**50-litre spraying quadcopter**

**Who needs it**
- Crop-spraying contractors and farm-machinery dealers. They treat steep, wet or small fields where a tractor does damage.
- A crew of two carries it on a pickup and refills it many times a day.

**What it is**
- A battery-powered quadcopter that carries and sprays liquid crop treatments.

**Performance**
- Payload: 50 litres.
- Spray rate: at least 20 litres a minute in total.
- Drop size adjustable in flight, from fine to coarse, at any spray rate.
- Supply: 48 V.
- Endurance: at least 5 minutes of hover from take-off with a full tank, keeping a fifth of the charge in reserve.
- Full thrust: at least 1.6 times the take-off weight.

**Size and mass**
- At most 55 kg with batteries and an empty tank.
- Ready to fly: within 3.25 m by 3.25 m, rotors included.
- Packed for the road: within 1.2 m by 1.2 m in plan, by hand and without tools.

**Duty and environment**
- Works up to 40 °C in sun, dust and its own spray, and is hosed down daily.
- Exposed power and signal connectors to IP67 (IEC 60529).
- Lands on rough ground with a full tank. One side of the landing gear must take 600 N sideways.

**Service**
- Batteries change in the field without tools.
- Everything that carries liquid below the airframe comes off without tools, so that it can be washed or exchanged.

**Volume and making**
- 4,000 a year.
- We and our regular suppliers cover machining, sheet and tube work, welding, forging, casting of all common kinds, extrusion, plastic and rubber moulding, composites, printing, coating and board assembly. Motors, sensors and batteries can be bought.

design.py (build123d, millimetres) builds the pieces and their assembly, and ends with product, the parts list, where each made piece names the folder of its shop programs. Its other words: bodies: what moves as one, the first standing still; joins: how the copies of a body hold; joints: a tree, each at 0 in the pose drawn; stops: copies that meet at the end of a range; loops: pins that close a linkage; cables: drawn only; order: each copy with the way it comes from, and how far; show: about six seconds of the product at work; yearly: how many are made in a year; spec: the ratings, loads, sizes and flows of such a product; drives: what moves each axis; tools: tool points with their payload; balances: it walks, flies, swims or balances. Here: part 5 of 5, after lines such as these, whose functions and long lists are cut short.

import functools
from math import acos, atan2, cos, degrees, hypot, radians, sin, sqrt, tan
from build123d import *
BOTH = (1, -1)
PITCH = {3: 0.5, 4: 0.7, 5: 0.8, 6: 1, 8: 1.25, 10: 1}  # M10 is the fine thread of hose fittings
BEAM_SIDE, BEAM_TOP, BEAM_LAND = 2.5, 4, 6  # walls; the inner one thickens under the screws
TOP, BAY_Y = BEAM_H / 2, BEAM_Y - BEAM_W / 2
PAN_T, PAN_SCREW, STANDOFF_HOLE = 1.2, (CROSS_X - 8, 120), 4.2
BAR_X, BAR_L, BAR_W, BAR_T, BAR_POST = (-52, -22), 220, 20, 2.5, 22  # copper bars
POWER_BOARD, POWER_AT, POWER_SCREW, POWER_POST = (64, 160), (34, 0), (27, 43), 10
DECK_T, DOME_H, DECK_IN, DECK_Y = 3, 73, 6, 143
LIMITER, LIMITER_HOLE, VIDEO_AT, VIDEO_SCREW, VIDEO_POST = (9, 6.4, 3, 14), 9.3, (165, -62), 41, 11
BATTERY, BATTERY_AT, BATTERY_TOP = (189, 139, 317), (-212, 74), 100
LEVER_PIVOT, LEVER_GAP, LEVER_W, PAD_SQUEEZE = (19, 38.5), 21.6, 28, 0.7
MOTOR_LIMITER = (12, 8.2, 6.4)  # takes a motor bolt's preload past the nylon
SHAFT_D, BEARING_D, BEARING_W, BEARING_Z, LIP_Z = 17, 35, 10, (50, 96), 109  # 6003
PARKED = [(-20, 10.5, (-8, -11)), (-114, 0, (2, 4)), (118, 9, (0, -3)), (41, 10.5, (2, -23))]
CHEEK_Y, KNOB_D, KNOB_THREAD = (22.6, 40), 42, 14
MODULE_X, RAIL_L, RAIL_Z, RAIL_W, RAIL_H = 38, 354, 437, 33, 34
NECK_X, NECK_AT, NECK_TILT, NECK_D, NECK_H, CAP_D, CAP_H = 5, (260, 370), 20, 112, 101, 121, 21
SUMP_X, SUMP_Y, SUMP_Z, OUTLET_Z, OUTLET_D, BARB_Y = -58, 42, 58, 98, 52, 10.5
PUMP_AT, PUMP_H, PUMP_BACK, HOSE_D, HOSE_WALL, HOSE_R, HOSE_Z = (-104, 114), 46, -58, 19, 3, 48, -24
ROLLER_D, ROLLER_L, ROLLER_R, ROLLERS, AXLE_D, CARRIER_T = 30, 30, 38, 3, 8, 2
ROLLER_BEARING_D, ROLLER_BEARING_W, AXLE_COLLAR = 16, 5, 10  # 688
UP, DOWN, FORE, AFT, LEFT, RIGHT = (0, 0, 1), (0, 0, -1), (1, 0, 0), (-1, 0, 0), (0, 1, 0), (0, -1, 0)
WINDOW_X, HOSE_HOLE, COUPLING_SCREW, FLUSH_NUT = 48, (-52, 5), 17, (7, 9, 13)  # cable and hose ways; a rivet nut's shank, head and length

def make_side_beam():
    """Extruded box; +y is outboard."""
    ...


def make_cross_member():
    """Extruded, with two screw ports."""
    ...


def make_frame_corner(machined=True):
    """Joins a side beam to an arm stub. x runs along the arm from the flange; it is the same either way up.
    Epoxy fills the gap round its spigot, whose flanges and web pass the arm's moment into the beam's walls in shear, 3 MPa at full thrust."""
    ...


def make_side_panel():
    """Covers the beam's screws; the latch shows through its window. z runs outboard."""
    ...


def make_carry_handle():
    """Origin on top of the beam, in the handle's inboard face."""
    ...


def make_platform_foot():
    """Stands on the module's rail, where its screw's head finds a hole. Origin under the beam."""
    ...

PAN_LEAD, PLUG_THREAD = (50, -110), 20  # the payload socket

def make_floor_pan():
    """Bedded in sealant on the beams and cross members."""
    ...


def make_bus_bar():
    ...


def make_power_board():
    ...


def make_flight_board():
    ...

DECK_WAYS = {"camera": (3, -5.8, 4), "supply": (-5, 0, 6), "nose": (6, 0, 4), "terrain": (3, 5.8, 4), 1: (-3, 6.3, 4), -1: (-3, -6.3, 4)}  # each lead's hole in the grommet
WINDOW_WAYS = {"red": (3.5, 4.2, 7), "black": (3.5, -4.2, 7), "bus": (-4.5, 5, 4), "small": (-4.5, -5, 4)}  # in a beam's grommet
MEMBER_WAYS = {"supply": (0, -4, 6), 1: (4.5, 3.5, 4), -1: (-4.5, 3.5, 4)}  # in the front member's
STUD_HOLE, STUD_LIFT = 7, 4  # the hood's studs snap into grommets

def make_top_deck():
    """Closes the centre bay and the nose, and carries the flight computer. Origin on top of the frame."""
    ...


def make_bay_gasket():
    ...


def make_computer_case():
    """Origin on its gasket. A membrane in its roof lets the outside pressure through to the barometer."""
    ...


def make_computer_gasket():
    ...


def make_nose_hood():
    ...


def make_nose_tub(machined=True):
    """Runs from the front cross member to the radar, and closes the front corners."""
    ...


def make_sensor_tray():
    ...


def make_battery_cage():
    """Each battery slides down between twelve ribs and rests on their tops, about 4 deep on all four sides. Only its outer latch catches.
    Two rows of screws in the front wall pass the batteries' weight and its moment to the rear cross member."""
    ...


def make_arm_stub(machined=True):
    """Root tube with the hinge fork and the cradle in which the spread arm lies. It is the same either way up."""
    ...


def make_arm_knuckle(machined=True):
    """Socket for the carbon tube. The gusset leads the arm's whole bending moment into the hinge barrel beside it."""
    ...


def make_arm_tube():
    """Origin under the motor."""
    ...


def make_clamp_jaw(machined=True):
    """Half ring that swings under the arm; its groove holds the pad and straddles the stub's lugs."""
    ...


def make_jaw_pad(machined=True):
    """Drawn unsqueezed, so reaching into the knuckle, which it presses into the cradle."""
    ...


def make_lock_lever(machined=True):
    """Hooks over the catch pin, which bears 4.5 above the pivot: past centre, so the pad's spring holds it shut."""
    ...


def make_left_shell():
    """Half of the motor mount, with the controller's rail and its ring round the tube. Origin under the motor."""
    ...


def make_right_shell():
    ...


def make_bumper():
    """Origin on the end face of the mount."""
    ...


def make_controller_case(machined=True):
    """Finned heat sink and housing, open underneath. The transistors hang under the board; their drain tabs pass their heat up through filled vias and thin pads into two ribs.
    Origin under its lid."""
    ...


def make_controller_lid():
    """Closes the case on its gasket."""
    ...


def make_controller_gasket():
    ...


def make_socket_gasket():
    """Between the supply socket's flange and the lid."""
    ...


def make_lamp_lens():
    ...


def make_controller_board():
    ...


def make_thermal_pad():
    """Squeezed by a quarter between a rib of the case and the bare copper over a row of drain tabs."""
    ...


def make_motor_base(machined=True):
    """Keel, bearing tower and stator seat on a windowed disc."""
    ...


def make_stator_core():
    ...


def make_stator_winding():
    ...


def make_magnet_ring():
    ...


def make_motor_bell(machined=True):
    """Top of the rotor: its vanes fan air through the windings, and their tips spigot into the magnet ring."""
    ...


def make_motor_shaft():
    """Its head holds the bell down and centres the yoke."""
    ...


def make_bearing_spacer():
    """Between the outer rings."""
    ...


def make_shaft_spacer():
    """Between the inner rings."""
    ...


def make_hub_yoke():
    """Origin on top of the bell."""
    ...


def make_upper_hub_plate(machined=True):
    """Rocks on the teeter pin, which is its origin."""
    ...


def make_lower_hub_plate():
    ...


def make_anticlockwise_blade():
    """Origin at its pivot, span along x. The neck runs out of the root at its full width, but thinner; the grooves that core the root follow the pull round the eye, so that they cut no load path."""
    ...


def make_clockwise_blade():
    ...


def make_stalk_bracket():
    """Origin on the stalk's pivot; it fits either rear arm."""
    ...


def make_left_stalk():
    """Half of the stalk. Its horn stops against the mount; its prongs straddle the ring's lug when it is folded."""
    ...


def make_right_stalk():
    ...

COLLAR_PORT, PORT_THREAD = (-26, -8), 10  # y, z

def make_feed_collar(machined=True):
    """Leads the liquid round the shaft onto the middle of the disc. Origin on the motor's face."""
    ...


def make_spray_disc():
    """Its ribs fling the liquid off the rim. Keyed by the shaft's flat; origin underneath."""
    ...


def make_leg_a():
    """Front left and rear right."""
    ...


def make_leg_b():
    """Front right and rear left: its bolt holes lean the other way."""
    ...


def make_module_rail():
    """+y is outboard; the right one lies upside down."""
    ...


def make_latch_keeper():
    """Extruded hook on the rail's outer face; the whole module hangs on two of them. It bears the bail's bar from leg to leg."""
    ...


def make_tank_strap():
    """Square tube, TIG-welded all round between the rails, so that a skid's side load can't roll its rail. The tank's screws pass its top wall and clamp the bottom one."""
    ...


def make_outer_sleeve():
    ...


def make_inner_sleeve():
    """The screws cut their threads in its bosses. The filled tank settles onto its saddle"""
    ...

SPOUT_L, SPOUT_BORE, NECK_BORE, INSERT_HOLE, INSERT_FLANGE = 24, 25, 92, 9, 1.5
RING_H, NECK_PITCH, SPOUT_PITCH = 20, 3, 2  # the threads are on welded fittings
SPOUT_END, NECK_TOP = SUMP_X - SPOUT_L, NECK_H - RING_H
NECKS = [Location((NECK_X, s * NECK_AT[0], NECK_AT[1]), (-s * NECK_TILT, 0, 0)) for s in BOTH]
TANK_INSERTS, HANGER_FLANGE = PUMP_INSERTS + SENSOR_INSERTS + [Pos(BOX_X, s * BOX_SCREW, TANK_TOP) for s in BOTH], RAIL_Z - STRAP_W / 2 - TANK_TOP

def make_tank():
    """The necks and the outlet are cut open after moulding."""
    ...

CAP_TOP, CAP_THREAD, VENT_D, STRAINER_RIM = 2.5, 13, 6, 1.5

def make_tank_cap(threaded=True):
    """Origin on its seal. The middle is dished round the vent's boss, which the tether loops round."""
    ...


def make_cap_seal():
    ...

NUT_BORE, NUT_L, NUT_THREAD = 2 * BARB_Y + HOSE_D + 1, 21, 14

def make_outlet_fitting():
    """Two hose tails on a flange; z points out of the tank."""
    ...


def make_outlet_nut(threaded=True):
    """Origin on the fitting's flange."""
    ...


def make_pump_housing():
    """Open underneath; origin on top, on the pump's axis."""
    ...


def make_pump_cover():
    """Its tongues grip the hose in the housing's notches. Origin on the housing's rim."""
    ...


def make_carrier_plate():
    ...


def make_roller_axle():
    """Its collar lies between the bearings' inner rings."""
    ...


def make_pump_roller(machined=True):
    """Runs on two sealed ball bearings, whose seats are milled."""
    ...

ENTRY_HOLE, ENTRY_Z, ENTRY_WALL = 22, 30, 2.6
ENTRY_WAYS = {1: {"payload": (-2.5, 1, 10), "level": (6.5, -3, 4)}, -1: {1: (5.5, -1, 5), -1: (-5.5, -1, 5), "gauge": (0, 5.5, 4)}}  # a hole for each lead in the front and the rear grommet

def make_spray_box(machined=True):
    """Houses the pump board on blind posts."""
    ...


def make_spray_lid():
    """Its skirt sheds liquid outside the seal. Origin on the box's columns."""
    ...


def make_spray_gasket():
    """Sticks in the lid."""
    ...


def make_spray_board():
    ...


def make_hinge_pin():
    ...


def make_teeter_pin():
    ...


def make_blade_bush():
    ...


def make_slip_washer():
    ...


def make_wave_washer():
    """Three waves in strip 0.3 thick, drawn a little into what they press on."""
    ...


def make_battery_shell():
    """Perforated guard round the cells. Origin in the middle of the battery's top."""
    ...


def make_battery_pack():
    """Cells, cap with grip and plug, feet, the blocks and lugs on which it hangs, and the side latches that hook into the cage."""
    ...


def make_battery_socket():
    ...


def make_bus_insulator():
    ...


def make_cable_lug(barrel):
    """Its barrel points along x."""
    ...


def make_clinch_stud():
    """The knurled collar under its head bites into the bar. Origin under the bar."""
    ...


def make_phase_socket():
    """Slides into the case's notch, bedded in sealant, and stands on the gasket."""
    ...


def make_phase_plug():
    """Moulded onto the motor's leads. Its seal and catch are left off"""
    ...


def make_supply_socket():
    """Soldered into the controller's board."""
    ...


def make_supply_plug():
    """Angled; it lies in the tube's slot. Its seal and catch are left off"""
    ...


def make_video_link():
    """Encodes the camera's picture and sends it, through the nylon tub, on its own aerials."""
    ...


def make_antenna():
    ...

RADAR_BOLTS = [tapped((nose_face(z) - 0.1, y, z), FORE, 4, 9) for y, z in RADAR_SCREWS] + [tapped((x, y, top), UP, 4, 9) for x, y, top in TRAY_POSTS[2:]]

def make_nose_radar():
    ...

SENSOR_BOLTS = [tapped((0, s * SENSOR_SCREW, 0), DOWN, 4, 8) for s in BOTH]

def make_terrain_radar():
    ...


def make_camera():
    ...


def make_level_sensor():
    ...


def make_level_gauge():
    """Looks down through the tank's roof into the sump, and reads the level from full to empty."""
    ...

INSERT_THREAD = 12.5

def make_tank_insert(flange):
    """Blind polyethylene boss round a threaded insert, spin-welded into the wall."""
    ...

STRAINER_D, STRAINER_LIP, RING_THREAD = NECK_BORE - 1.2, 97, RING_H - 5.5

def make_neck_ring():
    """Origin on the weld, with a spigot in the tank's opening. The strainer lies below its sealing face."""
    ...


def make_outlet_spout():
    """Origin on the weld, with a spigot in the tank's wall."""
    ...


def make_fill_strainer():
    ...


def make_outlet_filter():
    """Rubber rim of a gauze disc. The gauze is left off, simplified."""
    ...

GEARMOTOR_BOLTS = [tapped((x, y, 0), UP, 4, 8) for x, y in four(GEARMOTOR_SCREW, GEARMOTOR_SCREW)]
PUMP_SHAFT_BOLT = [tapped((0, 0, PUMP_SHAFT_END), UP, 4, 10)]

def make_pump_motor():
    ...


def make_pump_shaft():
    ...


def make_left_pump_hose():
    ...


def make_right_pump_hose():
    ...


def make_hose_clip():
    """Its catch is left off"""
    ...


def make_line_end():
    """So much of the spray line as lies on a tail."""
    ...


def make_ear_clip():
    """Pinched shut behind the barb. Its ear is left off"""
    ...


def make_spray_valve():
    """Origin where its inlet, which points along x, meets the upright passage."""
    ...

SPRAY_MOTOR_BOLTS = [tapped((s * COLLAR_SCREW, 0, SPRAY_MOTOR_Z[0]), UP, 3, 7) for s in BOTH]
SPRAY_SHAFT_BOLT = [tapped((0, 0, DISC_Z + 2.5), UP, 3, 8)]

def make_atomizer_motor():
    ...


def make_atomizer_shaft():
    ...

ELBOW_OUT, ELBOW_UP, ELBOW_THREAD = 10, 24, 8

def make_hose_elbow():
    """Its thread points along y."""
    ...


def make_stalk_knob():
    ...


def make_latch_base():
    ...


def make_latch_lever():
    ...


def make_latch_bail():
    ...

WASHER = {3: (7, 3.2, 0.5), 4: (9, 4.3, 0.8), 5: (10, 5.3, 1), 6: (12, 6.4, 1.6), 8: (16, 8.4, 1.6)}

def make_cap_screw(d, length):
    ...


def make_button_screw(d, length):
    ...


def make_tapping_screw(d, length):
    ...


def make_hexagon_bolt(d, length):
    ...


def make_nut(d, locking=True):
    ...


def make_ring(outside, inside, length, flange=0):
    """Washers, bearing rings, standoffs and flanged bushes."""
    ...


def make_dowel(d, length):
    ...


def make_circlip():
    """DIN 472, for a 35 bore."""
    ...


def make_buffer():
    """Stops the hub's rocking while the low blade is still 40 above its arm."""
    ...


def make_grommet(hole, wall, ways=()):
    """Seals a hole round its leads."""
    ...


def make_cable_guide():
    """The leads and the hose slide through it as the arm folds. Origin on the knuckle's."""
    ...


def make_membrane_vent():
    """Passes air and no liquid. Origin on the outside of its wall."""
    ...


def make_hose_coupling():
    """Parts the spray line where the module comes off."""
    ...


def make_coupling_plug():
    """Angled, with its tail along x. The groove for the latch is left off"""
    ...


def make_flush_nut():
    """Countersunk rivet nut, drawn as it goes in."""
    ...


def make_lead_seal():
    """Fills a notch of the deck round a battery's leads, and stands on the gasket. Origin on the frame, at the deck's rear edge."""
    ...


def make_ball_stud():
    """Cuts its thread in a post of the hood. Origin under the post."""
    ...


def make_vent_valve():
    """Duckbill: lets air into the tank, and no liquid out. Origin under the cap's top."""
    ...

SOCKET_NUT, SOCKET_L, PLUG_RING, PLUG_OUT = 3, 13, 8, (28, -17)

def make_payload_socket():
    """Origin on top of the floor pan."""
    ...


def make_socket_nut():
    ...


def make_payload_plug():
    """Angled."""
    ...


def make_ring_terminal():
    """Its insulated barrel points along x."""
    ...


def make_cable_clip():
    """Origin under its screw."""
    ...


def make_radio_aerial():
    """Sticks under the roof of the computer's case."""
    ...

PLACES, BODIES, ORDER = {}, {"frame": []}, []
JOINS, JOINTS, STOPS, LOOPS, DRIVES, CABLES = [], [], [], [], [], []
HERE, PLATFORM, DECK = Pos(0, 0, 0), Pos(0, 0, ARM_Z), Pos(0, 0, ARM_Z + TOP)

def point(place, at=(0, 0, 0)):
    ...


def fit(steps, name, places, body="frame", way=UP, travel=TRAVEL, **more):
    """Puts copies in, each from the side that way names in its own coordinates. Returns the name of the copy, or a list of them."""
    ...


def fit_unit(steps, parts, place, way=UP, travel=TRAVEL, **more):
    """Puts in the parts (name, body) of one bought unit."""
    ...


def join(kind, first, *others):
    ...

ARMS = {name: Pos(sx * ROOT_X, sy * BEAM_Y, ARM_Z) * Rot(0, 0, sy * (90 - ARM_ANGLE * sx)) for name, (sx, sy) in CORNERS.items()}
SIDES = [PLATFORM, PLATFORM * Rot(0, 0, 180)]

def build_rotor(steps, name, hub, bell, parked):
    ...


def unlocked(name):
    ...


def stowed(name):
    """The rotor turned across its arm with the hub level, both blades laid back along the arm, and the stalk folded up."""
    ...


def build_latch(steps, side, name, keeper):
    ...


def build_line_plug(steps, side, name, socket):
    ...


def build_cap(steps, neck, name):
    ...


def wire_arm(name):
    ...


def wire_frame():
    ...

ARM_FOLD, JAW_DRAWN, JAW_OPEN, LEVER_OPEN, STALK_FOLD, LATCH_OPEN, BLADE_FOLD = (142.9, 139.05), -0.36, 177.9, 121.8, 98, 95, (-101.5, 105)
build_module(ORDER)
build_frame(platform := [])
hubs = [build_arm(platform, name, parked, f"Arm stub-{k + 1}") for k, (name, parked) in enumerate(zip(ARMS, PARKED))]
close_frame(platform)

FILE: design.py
fit(ORDER, "Payload plug", PLATFORM * Pos(*PAN_LEAD, -TOP - SOCKET_L + PLUG_RING), path=[[0, 0, -PLUG_RING - 1], [300, 0, 0]])
for k, name in enumerate(("left", "right")):
    build_cap(ORDER, NECKS[k], name + " cap")
    build_latch(ORDER, SIDES[k], name, f"Latch keeper-{k + 1}")
    build_line_plug(ORDER, BOTH[k], name, f"Hose coupling-{k + 1}")
    pack, _ = fit_unit(ORDER, [("Battery pack", "frame"), ("Battery shell", "frame")], PLATFORM * Pos(BATTERY_AT[0], BOTH[k] * BATTERY_AT[1], BATTERY_TOP), travel=340)
    join("snap", pack, "Battery cage-1")
for name, (hub, bell), parked in zip(ARMS, hubs, PARKED):
    build_rotor(ORDER, name, hub, bell, parked)
    wire_arm(name)
wire_frame()

NYLON, DIE_CAST, EXTRUDED, STAINLESS = "PA6-GF30", "aluminium A380", "aluminium 6063-T6", "stainless steel 303"
GREY, BLACK, RED = "#33353a plastic", "#1d1e21 plastic", "#d81f2a plastic"
GREY_COAT, BLACK_COAT, RED_COAT = "#3a3d43 paint", "#191a1c paint", "#d81f2a paint"
MADE = {
    **dict.fromkeys(["Cross member", "Latch keeper"], (EXTRUDED, GREY_COAT)),
    **dict.fromkeys(["Side beam", "Module rail", "Tank strap"], ("aluminium 6061-T6", GREY_COAT)),
    **dict.fromkeys(["Frame corner", "Arm stub", "Arm knuckle", "Clamp jaw"], (DIE_CAST, GREY_COAT)),
    **dict.fromkeys(["Motor base", "Motor bell", "Controller case", "Upper hub plate"], (DIE_CAST, BLACK_COAT)),
    **dict.fromkeys(["Leg a", "Leg b"], ("aluminium 6061-T6", "#2a2c30 paint")),
    "Hub yoke": ("aluminium 6061-T6", BLACK_COAT),
    **dict.fromkeys(["Lower hub plate", "Floor pan", "Carrier plate"], ("aluminium 5052-H32", BLACK_COAT)),
    **dict.fromkeys(["Side panel", "Carry handle", "Platform foot", "Battery cage", "Left shell", "Right shell", "Stalk bracket", "Left stalk", "Right stalk", "Inner sleeve", "Outer sleeve"], (NYLON, GREY)),
    **dict.fromkeys(["Anticlockwise blade", "Clockwise blade"], ("PPS-GF40", BLACK)),  # stiff and strong when warm and wet
    **dict.fromkeys(["Controller lid", "Pump housing", "Pump cover", "Feed collar", "Sensor tray", "Nose tub"], (NYLON, BLACK)),
    **dict.fromkeys(["Top deck", "Computer case", "Spray box", "Spray lid"], ("ASA", GREY)),
    **dict.fromkeys(["Hinge pin", "Teeter pin"], ("stainless steel 304", "stainless steel")),
    **dict.fromkeys(["Roller axle", "Blade bush"], (STAINLESS, "stainless steel")),
    **dict.fromkeys(["Power board", "Flight board", "Controller board", "Spray board"], ("FR4", "green plastic")),
    "Cap seal": ("rubber EPDM", "black rubber"), **dict.fromkeys(["Computer gasket", "Controller gasket", "Bay gasket", "Socket gasket", "Spray gasket"], ("foam", "black rubber")),
    **dict.fromkeys(["Spray disc", "Pump roller"], ("acetal (POM)", BLACK)),
    **dict.fromkeys(["Outlet fitting", "Outlet nut"], ("PP", "#dfe1e4 plastic")),
    "Lock lever": (DIE_CAST, RED_COAT), "Nose hood": ("PC-ABS", RED), "Bumper": ("TPU", "#b81c28 plastic"), "Jaw pad": ("TPU", BLACK), "Lamp lens": ("PC", "#eeeeee plastic"),
    "Tank": ("HDPE", "#e9ebef plastic"), "Tank cap": ("PP", "#45474c plastic"), "Bus bar": ("copper", "tin"),
    "Motor shaft": ("alloy steel 42CrMo4", "blackened steel"), **dict.fromkeys(["Bearing spacer", "Shaft spacer"], ("aluminium 6061-T6", "aluminium")),
}


def thread(male, d, pitch, place, start, end):
    return {"male": male, "d": d, "pitch": pitch, "from": point(place, (0, 0, start)), "to": point(place, (0, 0, end))}


def threads_of(holes):
    return [thread(False, hole["tap"], PITCH[hole["tap"]], Plane(hole["at"], z_dir=hole["along"]).location, 0, hole["tap_depth"]) for hole in holes]


def unit(name, material, finish, grams, **more):
    return {"bought": name, "material": material, "finish": finish, "grams": grams, **more}


STANDARDS = {"Cap screw": "ISO4762", "Button screw": "ISO7380", "Tapping screw": "TAPPING", "Lock nut": "ISO10511", "Nut": "ISO4032", "Washer": "ISO7089"}
PACK, STATOR = "smart battery 13S lithium polymer 48.1 V 20 Ah 962 Wh IP67, with fuse, protection, thermistor, CAN port and switch with remote input", "frameless outrunner stator 136x27, 36 slots, 78 rpm/V, 48 V 4.1 kW"
GEARMOTOR, ATOMIZER = "brushless planetary gear motor 48 V 110 W 10:1 with Hall sensors and driver", "sealed brushless motor 48 V 250 W 16000 rpm with current-limiting driver"
LATCH, HOSE, LINE = "adjustable over-centre draw latch 3 kN with safety catch", "peristaltic pump hose 13x19", "braided polyurethane hose 10x14, 10 bar"
BOUGHT = {
    **{name: {"bought": f"{STANDARDS[kind]} {size}", "material": "stainless steel 304", "finish": "stainless steel"} for name in PLACES for kind, _, size in [name.rpartition(" ")] if kind in STANDARDS},
    "Catch pin": {"bought": "ISO2338 5x28"}, "Stalk bolt": {"bought": "ISO4017 M8x60"}, "Friction washer": {"bought": "NYLON M8"}, "Standoff": {"bought": "STANDOFF M3x10"}, "Sealing washer": {"bought": "NYLON M3"},
    **dict.fromkeys(["Bearing outer ring", "Bearing inner ring"], {"bought": "BEARING 6003"}), **dict.fromkeys(["Roller outer ring", "Roller inner ring"], {"bought": "BEARING 688"}),
    "Wave washer": unit("wave spring washer 13x24x0.3, free height 1.3", "stainless spring steel 301", "stainless steel", 0.8, flexible=True),
    "Motor limiter": unit("knurled compression limiter M8 12x6.4", "stainless steel 303", "stainless steel", 3), "Frame limiter": unit("flanged compression limiter M6 9x3", "stainless steel 303", "stainless steel", 1.7),
    "Circlip": unit("circlip DIN 472 35x1.5", "spring steel", "blackened steel", 3, flexible=True),
    "Thrust washer": unit("washer 8.4x22x2", "stainless steel 304", "stainless steel", 5),
    "Carrier washer": unit("washer 4.3x14x1", "stainless steel 304", "stainless steel", 1),
    "Slip washer": unit("PTFE thrust washer 12.3x30x0.8", "PTFE", BLACK, 1),
    "Teeter bush": unit("PTFE-lined bronze flanged bush 8x10x10", "phosphor bronze", "bronze", 3), "Buffer": unit("push-in polyurethane bumper 12x9, 95 Shore A", "TPU", "black rubber", 1.2),
    "Hinge bush": unit("PTFE-lined bronze flanged bush 10x12x12", "phosphor bronze", "bronze", 4),
    "Flush rivet nut": unit("countersunk rivet nut M5", "stainless steel 304", "stainless steel", 2, threads=[thread(False, 5, PITCH[5], HERE, -4, -FLUSH_NUT[2])]),
    **{name: unit(f"blind spin-weld boss {flange:g} high with stainless M5 insert", "HDPE", "#e9ebef plastic", grams, threads=[thread(False, 5, PITCH[5], HERE, flange, flange - INSERT_THREAD)])
       for name, flange, grams in (("Tank insert", INSERT_FLANGE, 2.5), ("Hanger insert", HANGER_FLANGE, 3.2))},
    "Clinch stud": unit("knurled self-clinching stud M5x12", "stainless steel 304", "stainless steel", 2, threads=[thread(True, 5, PITCH[5], HERE, 12, BAR_T)]),
    "Ball stud": unit("thread-forming ball stud 3.5", "stainless steel 303", "stainless steel", 2, threads=[thread(True, 3.5, -1.3, HERE, 8, 0)]),
    "Arm tube": unit("carbon fibre tube 50x2, cut to length and slotted", "carbon fibre", "#2b2d32 plastic", 250),
    "Stator core": unit(STATOR, "electrical steel M270-35A", "blackened steel", 650), "Stator winding": unit(STATOR, "copper", "#4a2a18 paint", 330),
    "Magnet ring": unit("frameless outrunner rotor 148x41, 42 magnets", "mild steel S235", BLACK_COAT, 420),
    "Battery pack": unit(PACK, "PC-ABS", GREY, 6300), "Battery shell": unit(PACK, "aluminium 5052-H32", "#b4b6be paint", 400),
    "Battery socket": unit("floating blade socket 2+4 pole 60 V 300 A, 400 A peak, IP67", NYLON, BLACK, 45),
    "Bus insulator": unit("standoff insulator M5x22", "bakelite", "red plastic", 9, threads=[thread(False, 5, PITCH[5], HERE, 0, 7.5), thread(False, 5, PITCH[5], HERE, BAR_POST, BAR_POST - 7)]),
    "Cable lug": unit("tubular cable lug 16 mm2 M5", "copper", "tin", 5), "Arm lug": unit("tubular cable lug 10 mm2 M5", "copper", "tin", 4),
    "Phase socket": unit("sealed socket 3 pole 60 V 180 A, 300 A peak, IP67", NYLON, BLACK, 16), "Phase plug": unit("sealed plug 3 pole 60 V 180 A, 300 A peak, IP67", NYLON, BLACK, 20),
    "Supply socket": unit("sealed board socket 2+3 pole with solder pins, 60 V 100 A, 200 A peak, IP67", NYLON, BLACK, 18), "Supply plug": unit("sealed angled plug 2+3 pole 60 V 100 A, 200 A peak, IP67", NYLON, BLACK, 16),
    "Video link": unit("digital video transmitter 2.4 GHz 12 V 6 W with encoder and aerials, IP67", "PC", BLACK, 70),
    **{name: unit(bought, "rubber EPDM", "black rubber", grams) for name, bought, grams in (
        ("Deck grommet", "split multi-hole grommet 22 mm", 3), ("Beam grommet", "split multi-hole grommet 25 mm", 3), ("Member grommet", "split multi-hole grommet 20 mm", 2),
        ("Blind grommet", "blind grommet 20 mm", 2), ("Stud grommet", "grommet 7x4", 0.3), ("Lead seal", "split cable entry grommet 34x12", 4),
        ("Cable guide", "guide bush 44x36", 4), ("Cable entry", "split two-hole grommet 22 mm", 3), ("Rear cable entry", "split three-hole grommet 22 mm", 3))},
    "Membrane vent": unit("snap-in pressure vent 6.4 mm with ePTFE membrane, IP67", "TPE", BLACK, 0.5),
    "Hose coupling": unit("flanged quick hose coupling with thumb latch and barbed 10 mm tail", "acetal (POM)", BLACK, 11),
    "Coupling plug": unit("angled quick coupling plug with O-ring and barbed 10 mm tail", "acetal (POM)", BLACK, 6),
    "Thermal pad": unit("self-adhesive insulating thermal gap pad 72x9x1, 5 W/mK", "silicone", "grey rubber", 2),
    "Antenna": unit("helical RTK antenna 5 V", "ASA", BLACK, 30),
    "Nose radar": unit("4D imaging radar 12 V 12 W, 1.5 to 40 m", "PC", GREY, 420, threads=threads_of(RADAR_BOLTS)),
    "Terrain radar": unit("terrain radar 12 V 2 W with sealed plug, IP67", "PC", BLACK, 90, threads=threads_of(SENSOR_BOLTS)),
    "Camera": unit("pilot camera 12 V 3 W", "PC", BLACK, 70, threads=threads_of(SENSOR_BOLTS)),
    "Level sensor": unit("non-contact liquid level sensor 12 V", "PP", RED, 35), "Level gauge": unit("60 GHz radar level gauge 12 V 0.5 W, 0 to 0.5 m through a plastic wall, IP67", "PP", BLACK, 40),
    "Pump motor": unit(GEARMOTOR, "aluminium 6061-T6", BLACK_COAT, 440, threads=threads_of(GEARMOTOR_BOLTS)),
    "Pump shaft": unit(GEARMOTOR, "stainless steel 420", "stainless steel", 40, threads=threads_of(PUMP_SHAFT_BOLT)),
    **dict.fromkeys(["Left pump hose", "Right pump hose"], unit(HOSE, "TPE", "#cfcfc8 plastic", 90, tube=HOSE_D)),
    "Hose clip": unit("band hose clip 19", "stainless steel 304", "#5b6070 paint", 3, flexible=True),
    "Module hose end": unit(LINE, "TPU", "#cfcfc8 plastic", 1.5), "Arm hose end": unit(LINE, "TPU", "black rubber", 1.5),
    "Ear clip": unit("stepless ear hose clip 14", "stainless steel 304", "stainless steel", 1.5, flexible=True),
    "Spray valve": unit("solenoid shut-off valve 12 V 5 W with barbed tails", "PP", BLACK, 90),
    "Atomizer motor": unit(ATOMIZER, "aluminium 6061-T6", BLACK_COAT, 190, threads=threads_of(SPRAY_MOTOR_BOLTS)),
    "Atomizer shaft": unit(ATOMIZER, "stainless steel 420", "stainless steel", 12, threads=threads_of(SPRAY_SHAFT_BOLT)),
    "Hose elbow": unit("hose elbow M10x1 with barbed 10 mm tail", "acetal (POM)", BLACK, 5, threads=[thread(True, PORT_THREAD, PITCH[PORT_THREAD], Rot(-90, 0, 0), 0, ELBOW_THREAD)]),
    "Stalk knob": unit("bar knob 42 M8 with locking insert", NYLON, BLACK, 24, threads=[thread(False, 8, PITCH[8], HERE, 0, KNOB_THREAD)]),
    "Neck ring": unit("spin-weld neck ring M112x3", "HDPE", "#e9ebef plastic", 55, threads=[thread(True, NECK_D, NECK_PITCH, HERE, RING_THREAD, 0)]),
    "Outlet spout": unit("spin-weld spout M52x2", "HDPE", "#e9ebef plastic", 26, threads=[thread(True, OUTLET_D, SPOUT_PITCH, HERE, SPOUT_L - 1.5, 3)]),
    "Fill strainer": unit("filler strainer 97", "PP", BLACK, 25), "Outlet filter": unit("filter washer 49, 50 mesh", "rubber EPDM", "black rubber", 4),

    "Latch base": unit(LATCH, "aluminium 6061-T6", GREY_COAT, 35), "Latch lever": unit(LATCH, "aluminium 6061-T6", BLACK_COAT, 60), "Latch bail": unit(LATCH, "stainless steel 304", "stainless steel", 40),
    "Payload socket": unit("sealed panel socket M20, 4 pole 60 V 15 A, IP67", NYLON, BLACK, 14, threads=[thread(True, PLUG_THREAD, 1, HERE, -SOCKET_L, 0)]),
    "Socket nut": unit("panel nut M20x1", NYLON, BLACK, 1, threads=[thread(False, PLUG_THREAD, 1, HERE, 0, SOCKET_NUT)]),
    "Payload plug": unit("sealed angled plug M20, 4 pole 60 V 15 A, IP67", NYLON, BLACK, 20, threads=[thread(False, PLUG_THREAD, 1, HERE, 0, -PLUG_RING)]),
    "Ring terminal": unit("insulated ring terminal 4 mm2 M5", "copper", "tin", 2), "Cable clip": unit("P-clip 5 mm", "PA6", BLACK, 1),
    "Radio aerial": unit("self-adhesive antenna 868 MHz 80x20", "FR4", BLACK, 3), "Vent valve": unit("duckbill valve 6 mm", "rubber FKM", "black rubber", 0.5),
}
PIECES = {**{name: {"folder": name.lower().replace(" ", "_"), "material": material, "finish": finish} for name, (material, finish) in MADE.items()}, **BOUGHT}
PIECES["Tank cap"]["threads"] = [thread(False, NECK_D, NECK_PITCH, Pos(0, 0, CAP_TOP - CAP_H), 0, CAP_THREAD)]
PIECES["Outlet nut"]["threads"] = [thread(False, OUTLET_D, SPOUT_PITCH, Pos(0, 0, 3 - NUT_L), 0, NUT_THREAD)]


def copies(name, piece):
    return [place * piece for place in PLACES[name]]


if __name__ == "__main__":
    assembly = Compound(children=[
        *copies("Tank", make_tank()),  # Tank
        *copies("Neck ring", make_neck_ring()),  # Neck ring
        *copies("Outlet spout", make_outlet_spout()),  # Outlet spout
        *copies("Tank insert", make_tank_insert(INSERT_FLANGE)),  # Tank insert
        *copies("Hanger insert", make_tank_insert(HANGER_FLANGE)),  # Hanger insert
        *copies("Level gauge", make_level_gauge()),  # Level gauge
        *copies("Level sensor", make_level_sensor()),  # Level sensor
        *copies("Button screw M5x12", make_button_screw(5, 12)),  # Button screw M5x12
        *copies("Outlet filter", make_outlet_filter()),  # Outlet filter
        *copies("Outlet fitting", make_outlet_fitting()),  # Outlet fitting
        *copies("Outlet nut", make_outlet_nut()),  # Outlet nut
        *copies("Pump housing", make_pump_housing()),  # Pump housing
        *copies("Pump motor", make_pump_motor()),  # Pump motor
        *copies("Pump shaft", make_pump_shaft()),  # Pump shaft
        *copies("Button screw M4x8", make_button_screw(4, 8)),  # Button screw M4x8
        *copies("Carrier plate", make_carrier_plate()),  # Carrier plate
        *copies("Roller axle", make_roller_axle()),  # Roller axle
        *copies("Pump roller", make_pump_roller()),  # Pump roller
        *copies("Roller outer ring", make_ring(ROLLER_BEARING_D, 10.8, ROLLER_BEARING_W)),  # Roller outer ring
        *copies("Roller inner ring", make_ring(10.6, AXLE_D, ROLLER_BEARING_W)),  # Roller inner ring
        *copies("Carrier washer", make_ring(14, 4.3, 1)),  # Carrier washer
        *copies("Left pump hose", make_left_pump_hose()),  # Left pump hose
        *copies("Pump cover", make_pump_cover()),  # Pump cover
        *copies("Tapping screw 3.5x13", make_tapping_screw(3.5, 13)),  # Tapping screw 3.5x13
        *copies("Hose clip", make_hose_clip()),  # Hose clip
        *copies("Spray valve", make_spray_valve()),  # Spray valve
        *copies("Module hose end", make_line_end()),  # Module hose end
        *copies("Arm hose end", make_line_end()),  # Arm hose end
        *copies("Ear clip", make_ear_clip()),  # Ear clip
        *copies("Right pump hose", make_right_pump_hose()),  # Right pump hose
        *copies("Tank strap", make_tank_strap()),  # Tank strap
        *copies("Button screw M5x16", make_button_screw(5, 16)),  # Button screw M5x16
        *copies("Module rail", make_module_rail()),  # Module rail
        *copies("Leg a", make_leg_a()),  # Leg a
        *copies("Inner sleeve", make_inner_sleeve()),  # Inner sleeve
        *copies("Leg b", make_leg_b()),  # Leg b
        *copies("Outer sleeve", make_outer_sleeve()),  # Outer sleeve
        *copies("Button screw M6x40", make_button_screw(6, 40)),  # Button screw M6x40
        *copies("Nut M6", make_nut(6, locking=False)),  # Nut M6
        *copies("Tapping screw 4.2x13", make_tapping_screw(4.2, 13)),  # Tapping screw 4.2x13
        *copies("Latch keeper", make_latch_keeper()),  # Latch keeper
        *copies("Cap screw M5x10", make_cap_screw(5, 10)),  # Cap screw M5x10
        *copies("Cable clip", make_cable_clip()),  # Cable clip
        *copies("Spray box", make_spray_box()),  # Spray box
        *copies("Spray board", make_spray_board()),  # Spray board
        *copies("Cable entry", make_grommet(ENTRY_HOLE, ENTRY_WALL, ENTRY_WAYS[1].values())),  # Cable entry
        *copies("Rear cable entry", make_grommet(ENTRY_HOLE, ENTRY_WALL, ENTRY_WAYS[-1].values())),  # Rear cable entry
        *copies("Spray gasket", make_spray_gasket()),  # Spray gasket
        *copies("Membrane vent", make_membrane_vent()),  # Membrane vent
        *copies("Spray lid", make_spray_lid()),  # Spray lid
        *copies("Tapping screw 2.9x9.5", make_tapping_screw(2.9, 9.5)),  # Tapping screw 2.9x9.5
        *copies("Cross member", make_cross_member()),  # Cross member
        *copies("Member grommet", make_grommet(20, 1.8, MEMBER_WAYS.values())),  # Member grommet
        *copies("Blind grommet", make_grommet(20, 1.8)),  # Blind grommet
        *copies("Side beam", make_side_beam()),  # Side beam
        *copies("Beam grommet", make_grommet(25, BEAM_SIDE, WINDOW_WAYS.values())),  # Beam grommet
        *copies("Hose coupling", make_hose_coupling()),  # Hose coupling
        *copies("Coupling plug", make_coupling_plug()),  # Coupling plug
        *copies("Flush rivet nut", make_flush_nut()),  # Flush rivet nut
        *copies("Cap screw M6x25", make_cap_screw(6, 25)),  # Cap screw M6x25
        *copies("Frame corner", make_frame_corner()),  # Frame corner
        *copies("Arm stub", make_arm_stub()),  # Arm stub
        *copies("Catch pin", make_dowel(5, LEVER_W)),  # Catch pin
        *copies("Floor pan", make_floor_pan()),  # Floor pan
        *copies("Standoff", make_ring(STANDOFF_HOLE, 3, POWER_POST)),  # Standoff
        *copies("Payload socket", make_payload_socket()),  # Payload socket
        *copies("Socket nut", make_socket_nut()),  # Socket nut
        *copies("Power board", make_power_board()),  # Power board
        *copies("Button screw M3x6", make_button_screw(3, 6)),  # Button screw M3x6
        *copies("Bus insulator", make_bus_insulator()),  # Bus insulator
        *copies("Button screw M5x8", make_button_screw(5, 8)),  # Button screw M5x8
        *copies("Bus bar", make_bus_bar()),  # Bus bar
        *copies("Clinch stud", make_clinch_stud()),  # Clinch stud
        *copies("Cable lug", make_cable_lug(9)),  # Cable lug
        *copies("Arm lug", make_cable_lug(7.6)),  # Arm lug
        *copies("Ring terminal", make_ring_terminal()),  # Ring terminal
        *copies("Lock nut M5", make_nut(5)),  # Lock nut M5
        *copies("Button screw M5x10", make_button_screw(5, 10)),  # Button screw M5x10
        *copies("Nose tub", make_nose_tub()),  # Nose tub
        *copies("Video link", make_video_link()),  # Video link
        *copies("Nose radar", make_nose_radar()),  # Nose radar
        *copies("Button screw M4x10", make_button_screw(4, 10)),  # Button screw M4x10
        *copies("Sensor tray", make_sensor_tray()),  # Sensor tray
        *copies("Terrain radar", make_terrain_radar()),  # Terrain radar
        *copies("Camera", make_camera()),  # Camera
        *copies("Battery cage", make_battery_cage()),  # Battery cage
        *copies("Frame limiter", make_ring(*LIMITER)),  # Frame limiter
        *copies("Cap screw M6x100", make_cap_screw(6, 100)),  # Cap screw M6x100
        *copies("Lock nut M6", make_nut(6)),  # Lock nut M6
        *copies("Battery socket", make_battery_socket()),  # Battery socket
        *copies("Top deck", make_top_deck()),  # Top deck
        *copies("Bay gasket", make_bay_gasket()),  # Bay gasket
        *copies("Lead seal", make_lead_seal()),  # Lead seal
        *copies("Deck grommet", make_grommet(22, DECK_T, DECK_WAYS.values())),  # Deck grommet
        *copies("Stud grommet", make_grommet(STUD_HOLE, 3, [(0, 0, 4)])),  # Stud grommet
        *copies("Ball stud", make_ball_stud()),  # Ball stud
        *copies("Flight board", make_flight_board()),  # Flight board
        *copies("Computer gasket", make_computer_gasket()),  # Computer gasket
        *copies("Computer case", make_computer_case()),  # Computer case
        *copies("Radio aerial", make_radio_aerial()),  # Radio aerial
        *copies("Nose hood", make_nose_hood()),  # Nose hood
        *copies("Antenna", make_antenna()),  # Antenna
        *copies("Carry handle", make_carry_handle()),  # Carry handle
        *copies("Side panel", make_side_panel()),  # Side panel
        *copies("Platform foot", make_platform_foot()),  # Platform foot
        *copies("Cap screw M5x45", make_cap_screw(5, 45)),  # Cap screw M5x45
        *copies("Arm knuckle", make_arm_knuckle()),  # Arm knuckle
        *copies("Hinge bush", make_ring(12, 10.05, 11, 18)),  # Hinge bush
        *copies("Cable guide", make_cable_guide()),  # Cable guide
        *copies("Arm tube", make_arm_tube()),  # Arm tube
        *copies("Left shell", make_left_shell()),  # Left shell
        *copies("Nut M4", make_nut(4, locking=False)),  # Nut M4
        *copies("Right shell", make_right_shell()),  # Right shell
        *copies("Motor limiter", make_ring(*MOTOR_LIMITER)),  # Motor limiter
        *copies("Cap screw M4x20", make_cap_screw(4, 20)),  # Cap screw M4x20
        *copies("Lock nut M4", make_nut(4)),  # Lock nut M4
        *copies("Bumper", make_bumper()),  # Bumper
        *copies("Controller case", make_controller_case()),  # Controller case
        *copies("Lamp lens", make_lamp_lens()),  # Lamp lens
        *copies("Thermal pad", make_thermal_pad()),  # Thermal pad
        *copies("Controller board", make_controller_board()),  # Controller board
        *copies("Phase socket", make_phase_socket()),  # Phase socket
        *copies("Phase plug", make_phase_plug()),  # Phase plug
        *copies("Controller gasket", make_controller_gasket()),  # Controller gasket
        *copies("Controller lid", make_controller_lid()),  # Controller lid
        *copies("Supply socket", make_supply_socket()),  # Supply socket
        *copies("Socket gasket", make_socket_gasket()),  # Socket gasket
        *copies("Supply plug", make_supply_plug()),  # Supply plug
        *copies("Sealing washer", make_ring(*WASHER[3])),  # Sealing washer
        *copies("Button screw M3x8", make_button_screw(3, 8)),  # Button screw M3x8
        *copies("Motor base", make_motor_base()),  # Motor base
        *copies("Stator core", make_stator_core()),  # Stator core
        *copies("Stator winding", make_stator_winding()),  # Stator winding
        *copies("Bearing outer ring", make_ring(BEARING_D, 23, BEARING_W)),  # Bearing outer ring
        *copies("Bearing inner ring", make_ring(22.8, SHAFT_D, BEARING_W)),  # Bearing inner ring
        *copies("Bearing spacer", make_bearing_spacer()),  # Bearing spacer
        *copies("Shaft spacer", make_shaft_spacer()),  # Shaft spacer
        *copies("Circlip", make_circlip()),  # Circlip
        *copies("Motor bell", make_motor_bell()),  # Motor bell
        *copies("Motor shaft", make_motor_shaft()),  # Motor shaft
        *copies("Magnet ring", make_magnet_ring()),  # Magnet ring
        *copies("Thrust washer", make_ring(22, 8.4, 2)),  # Thrust washer
        *copies("Button screw M8x16", make_button_screw(8, 16)),  # Button screw M8x16
        *copies("Washer M8", make_ring(*WASHER[8])),  # Washer M8
        *copies("Cap screw M8x20", make_cap_screw(8, 20)),  # Cap screw M8x20
        *copies("Hinge pin", make_hinge_pin()),  # Hinge pin
        *copies("Lock nut M8", make_nut(8)),  # Lock nut M8
        *copies("Clamp jaw", make_clamp_jaw()),  # Clamp jaw
        *copies("Jaw pad", make_jaw_pad()),  # Jaw pad
        *copies("Button screw M5x30", make_button_screw(5, 30)),  # Button screw M5x30
        *copies("Lock lever", make_lock_lever()),  # Lock lever
        *copies("Button screw M5x35", make_button_screw(5, 35)),  # Button screw M5x35
        *copies("Stalk bracket", make_stalk_bracket()),  # Stalk bracket
        *copies("Cap screw M4x25", make_cap_screw(4, 25)),  # Cap screw M4x25
        *copies("Left stalk", make_left_stalk()),  # Left stalk
        *copies("Atomizer motor", make_atomizer_motor()),  # Atomizer motor
        *copies("Atomizer shaft", make_atomizer_shaft()),  # Atomizer shaft
        *copies("Right stalk", make_right_stalk()),  # Right stalk
        *copies("Lock nut M3", make_nut(3)),  # Lock nut M3
        *copies("Cap screw M3x12", make_cap_screw(3, 12)),  # Cap screw M3x12
        *copies("Feed collar", make_feed_collar()),  # Feed collar
        *copies("Hose elbow", make_hose_elbow()),  # Hose elbow
        *copies("Spray disc", make_spray_disc()),  # Spray disc
        *copies("Stalk bolt", make_hexagon_bolt(8, 60)),  # Stalk bolt
        *copies("Friction washer", make_ring(*WASHER[8])),  # Friction washer
        *copies("Stalk knob", make_stalk_knob()),  # Stalk knob
        *copies("Payload plug", make_payload_plug()),  # Payload plug
        *copies("Latch base", make_latch_base()),  # Latch base
        *copies("Latch lever", make_latch_lever()),  # Latch lever
        *copies("Latch bail", make_latch_bail()),  # Latch bail
        *copies("Fill strainer", make_fill_strainer()),  # Fill strainer
        *copies("Tank cap", make_tank_cap()),  # Tank cap
        *copies("Cap seal", make_cap_seal()),  # Cap seal
        *copies("Vent valve", make_vent_valve()),  # Vent valve
        *copies("Battery pack", make_battery_pack()),  # Battery pack
        *copies("Battery shell", make_battery_shell()),  # Battery shell
        *copies("Hub yoke", make_hub_yoke()),  # Hub yoke
        *copies("Cap screw M5x14", make_cap_screw(5, 14)),  # Cap screw M5x14
        *copies("Buffer", make_buffer()),  # Buffer
        *copies("Upper hub plate", make_upper_hub_plate()),  # Upper hub plate
        *copies("Teeter bush", make_ring(10, 8.05, 9, 15)),  # Teeter bush
        *copies("Blade bush", make_blade_bush()),  # Blade bush
        *copies("Wave washer", make_wave_washer()),  # Wave washer
        *copies("Slip washer", make_slip_washer()),  # Slip washer
        *copies("Clockwise blade", make_clockwise_blade()),  # Clockwise blade
        *copies("Lower hub plate", make_lower_hub_plate()),  # Lower hub plate
        *copies("Button screw M8x35", make_button_screw(8, 35)),  # Button screw M8x35
        *copies("Teeter pin", make_teeter_pin()),  # Teeter pin
        *copies("Washer M6", make_ring(*WASHER[6])),  # Washer M6
        *copies("Anticlockwise blade", make_anticlockwise_blade()),  # Anticlockwise blade
    ])


LEVELLED = {f"{name} teeter": -tilt for name, (_, tilt, _) in zip(ARMS, PARKED)}
STOWED = {joint: angle for name in ARMS for joint, angle in {**stowed(name), **unlocked(name)}.items()}
SPRAYING = {"left pump": 720, "right pump": 720, "rear left disc": 2880, "rear right disc": 2880}


def stowing(*kinds, turns=0):
    return {joint: 360 * turns + angle for joint, angle in STOWED.items() if joint.split()[2] in kinds}


SHOW = [{"move": LEVELLED, "seconds": 0.3}, {"move": {**stowing("rotor", turns=4), **SPRAYING}, "seconds": 3, "steady": True}, {"move": {f"{name} jaw": JAW_DRAWN for name in ARMS}, "seconds": 0.1},
        {"move": stowing("blade", "lever", "knob"), "seconds": 0.8},
        {"move": stowing("jaw", "stalk"), "seconds": 0.6}, {"move": {f"{name} arm": 72 for name in ARMS}, "seconds": 1.2}]

product = {
    "name": "Agricultural spraying quadcopter, 50 litres",
    "yearly": 4000,
    "pieces": PIECES,
    "bodies": BODIES,
    "joins": JOINS,
    "joints": JOINTS,
    "stops": STOPS,
    "loops": LOOPS,
    "drives": DRIVES,
    "tools": [{"on": "Tank-1", "at": [MODULE_X, 0, 300], "payload_kg": 50}],
    "balances": True,
    # 48 V from two fused packs, each giving 140 A in a loaded hover and 340 A for seconds: sockets, 16 mm2 leads, bus bars. A small lead from each socket carries CAN and the packs' common on/off line.
    # From the bars to each speed controller, 10 mm2 leads and a sealed plug: 70 A hovering, 85 A rated, 170 A for seconds.
    # From each controller to its stator, a sealed plug and three 16 mm2 leads: 115 A hovering, 163 A rated, 260 A for seconds. The controller finds the rotor from three phase currents and three phase voltages.
    # 48 V, through ceramic 8 A fuses on the power board that break 20 kA at 63 V DC: each atomizer motor (5.2 A, limited by its own driver), and, through the payload plug, the spray board, which feeds both pump motors (2.3 A each, own drivers and Hall sensors).
    # 12 V 1 A from the power board: the flight board alone. 12 V 5 A from a second converter: both radars and the video link with the camera, each behind its own fuse; through a diode it backs the flight board up.
    # 12 V 5 A from the spray board: two valves (0.4 A each), the sensor that says the tank is full, and the radar gauge that reads its level down to empty.
    # 12 V and 3.3 V on each speed controller: gate drivers, lamp, processor. 5 V and 3.3 V on the flight board: processor, inertial sensor, barometer, radio with its aerial, RTK receivers; 5 V to each RTK antenna through its own 100 mA current limiter.
    # The flight CAN bus joins the flight board, the packs and the speed controllers. The atomizers and the spray board have a bus of their own, behind a gateway on the power board whose transceivers bear 60 V,
    # so that a short in the wet gear stops only the spraying. The radars and the video link have a third one.
    # The button on either pack switches both off through the on/off line, and so cuts all drives.
    "cables": CABLES,
    "order": ORDER,
    "show": SHOW,
    "spec": {"grams": 46000, "volts": 48,
             "loads": [{"on": "Hub yoke-1", "newtons": 441, "way": list(UP)}, {"on": "Tank-1", "newtons": 490, "way": list(DOWN)}],  # a rotor's full thrust; the full tank
             "flows": [{"of": "water", "bar": 0.05, "in": [SUMP_X + 8, 0, OUTLET_Z], "out": [SPOUT_END - 20, s * BARB_Y, OUTLET_Z], "bore": 8} for s in BOTH]},
}
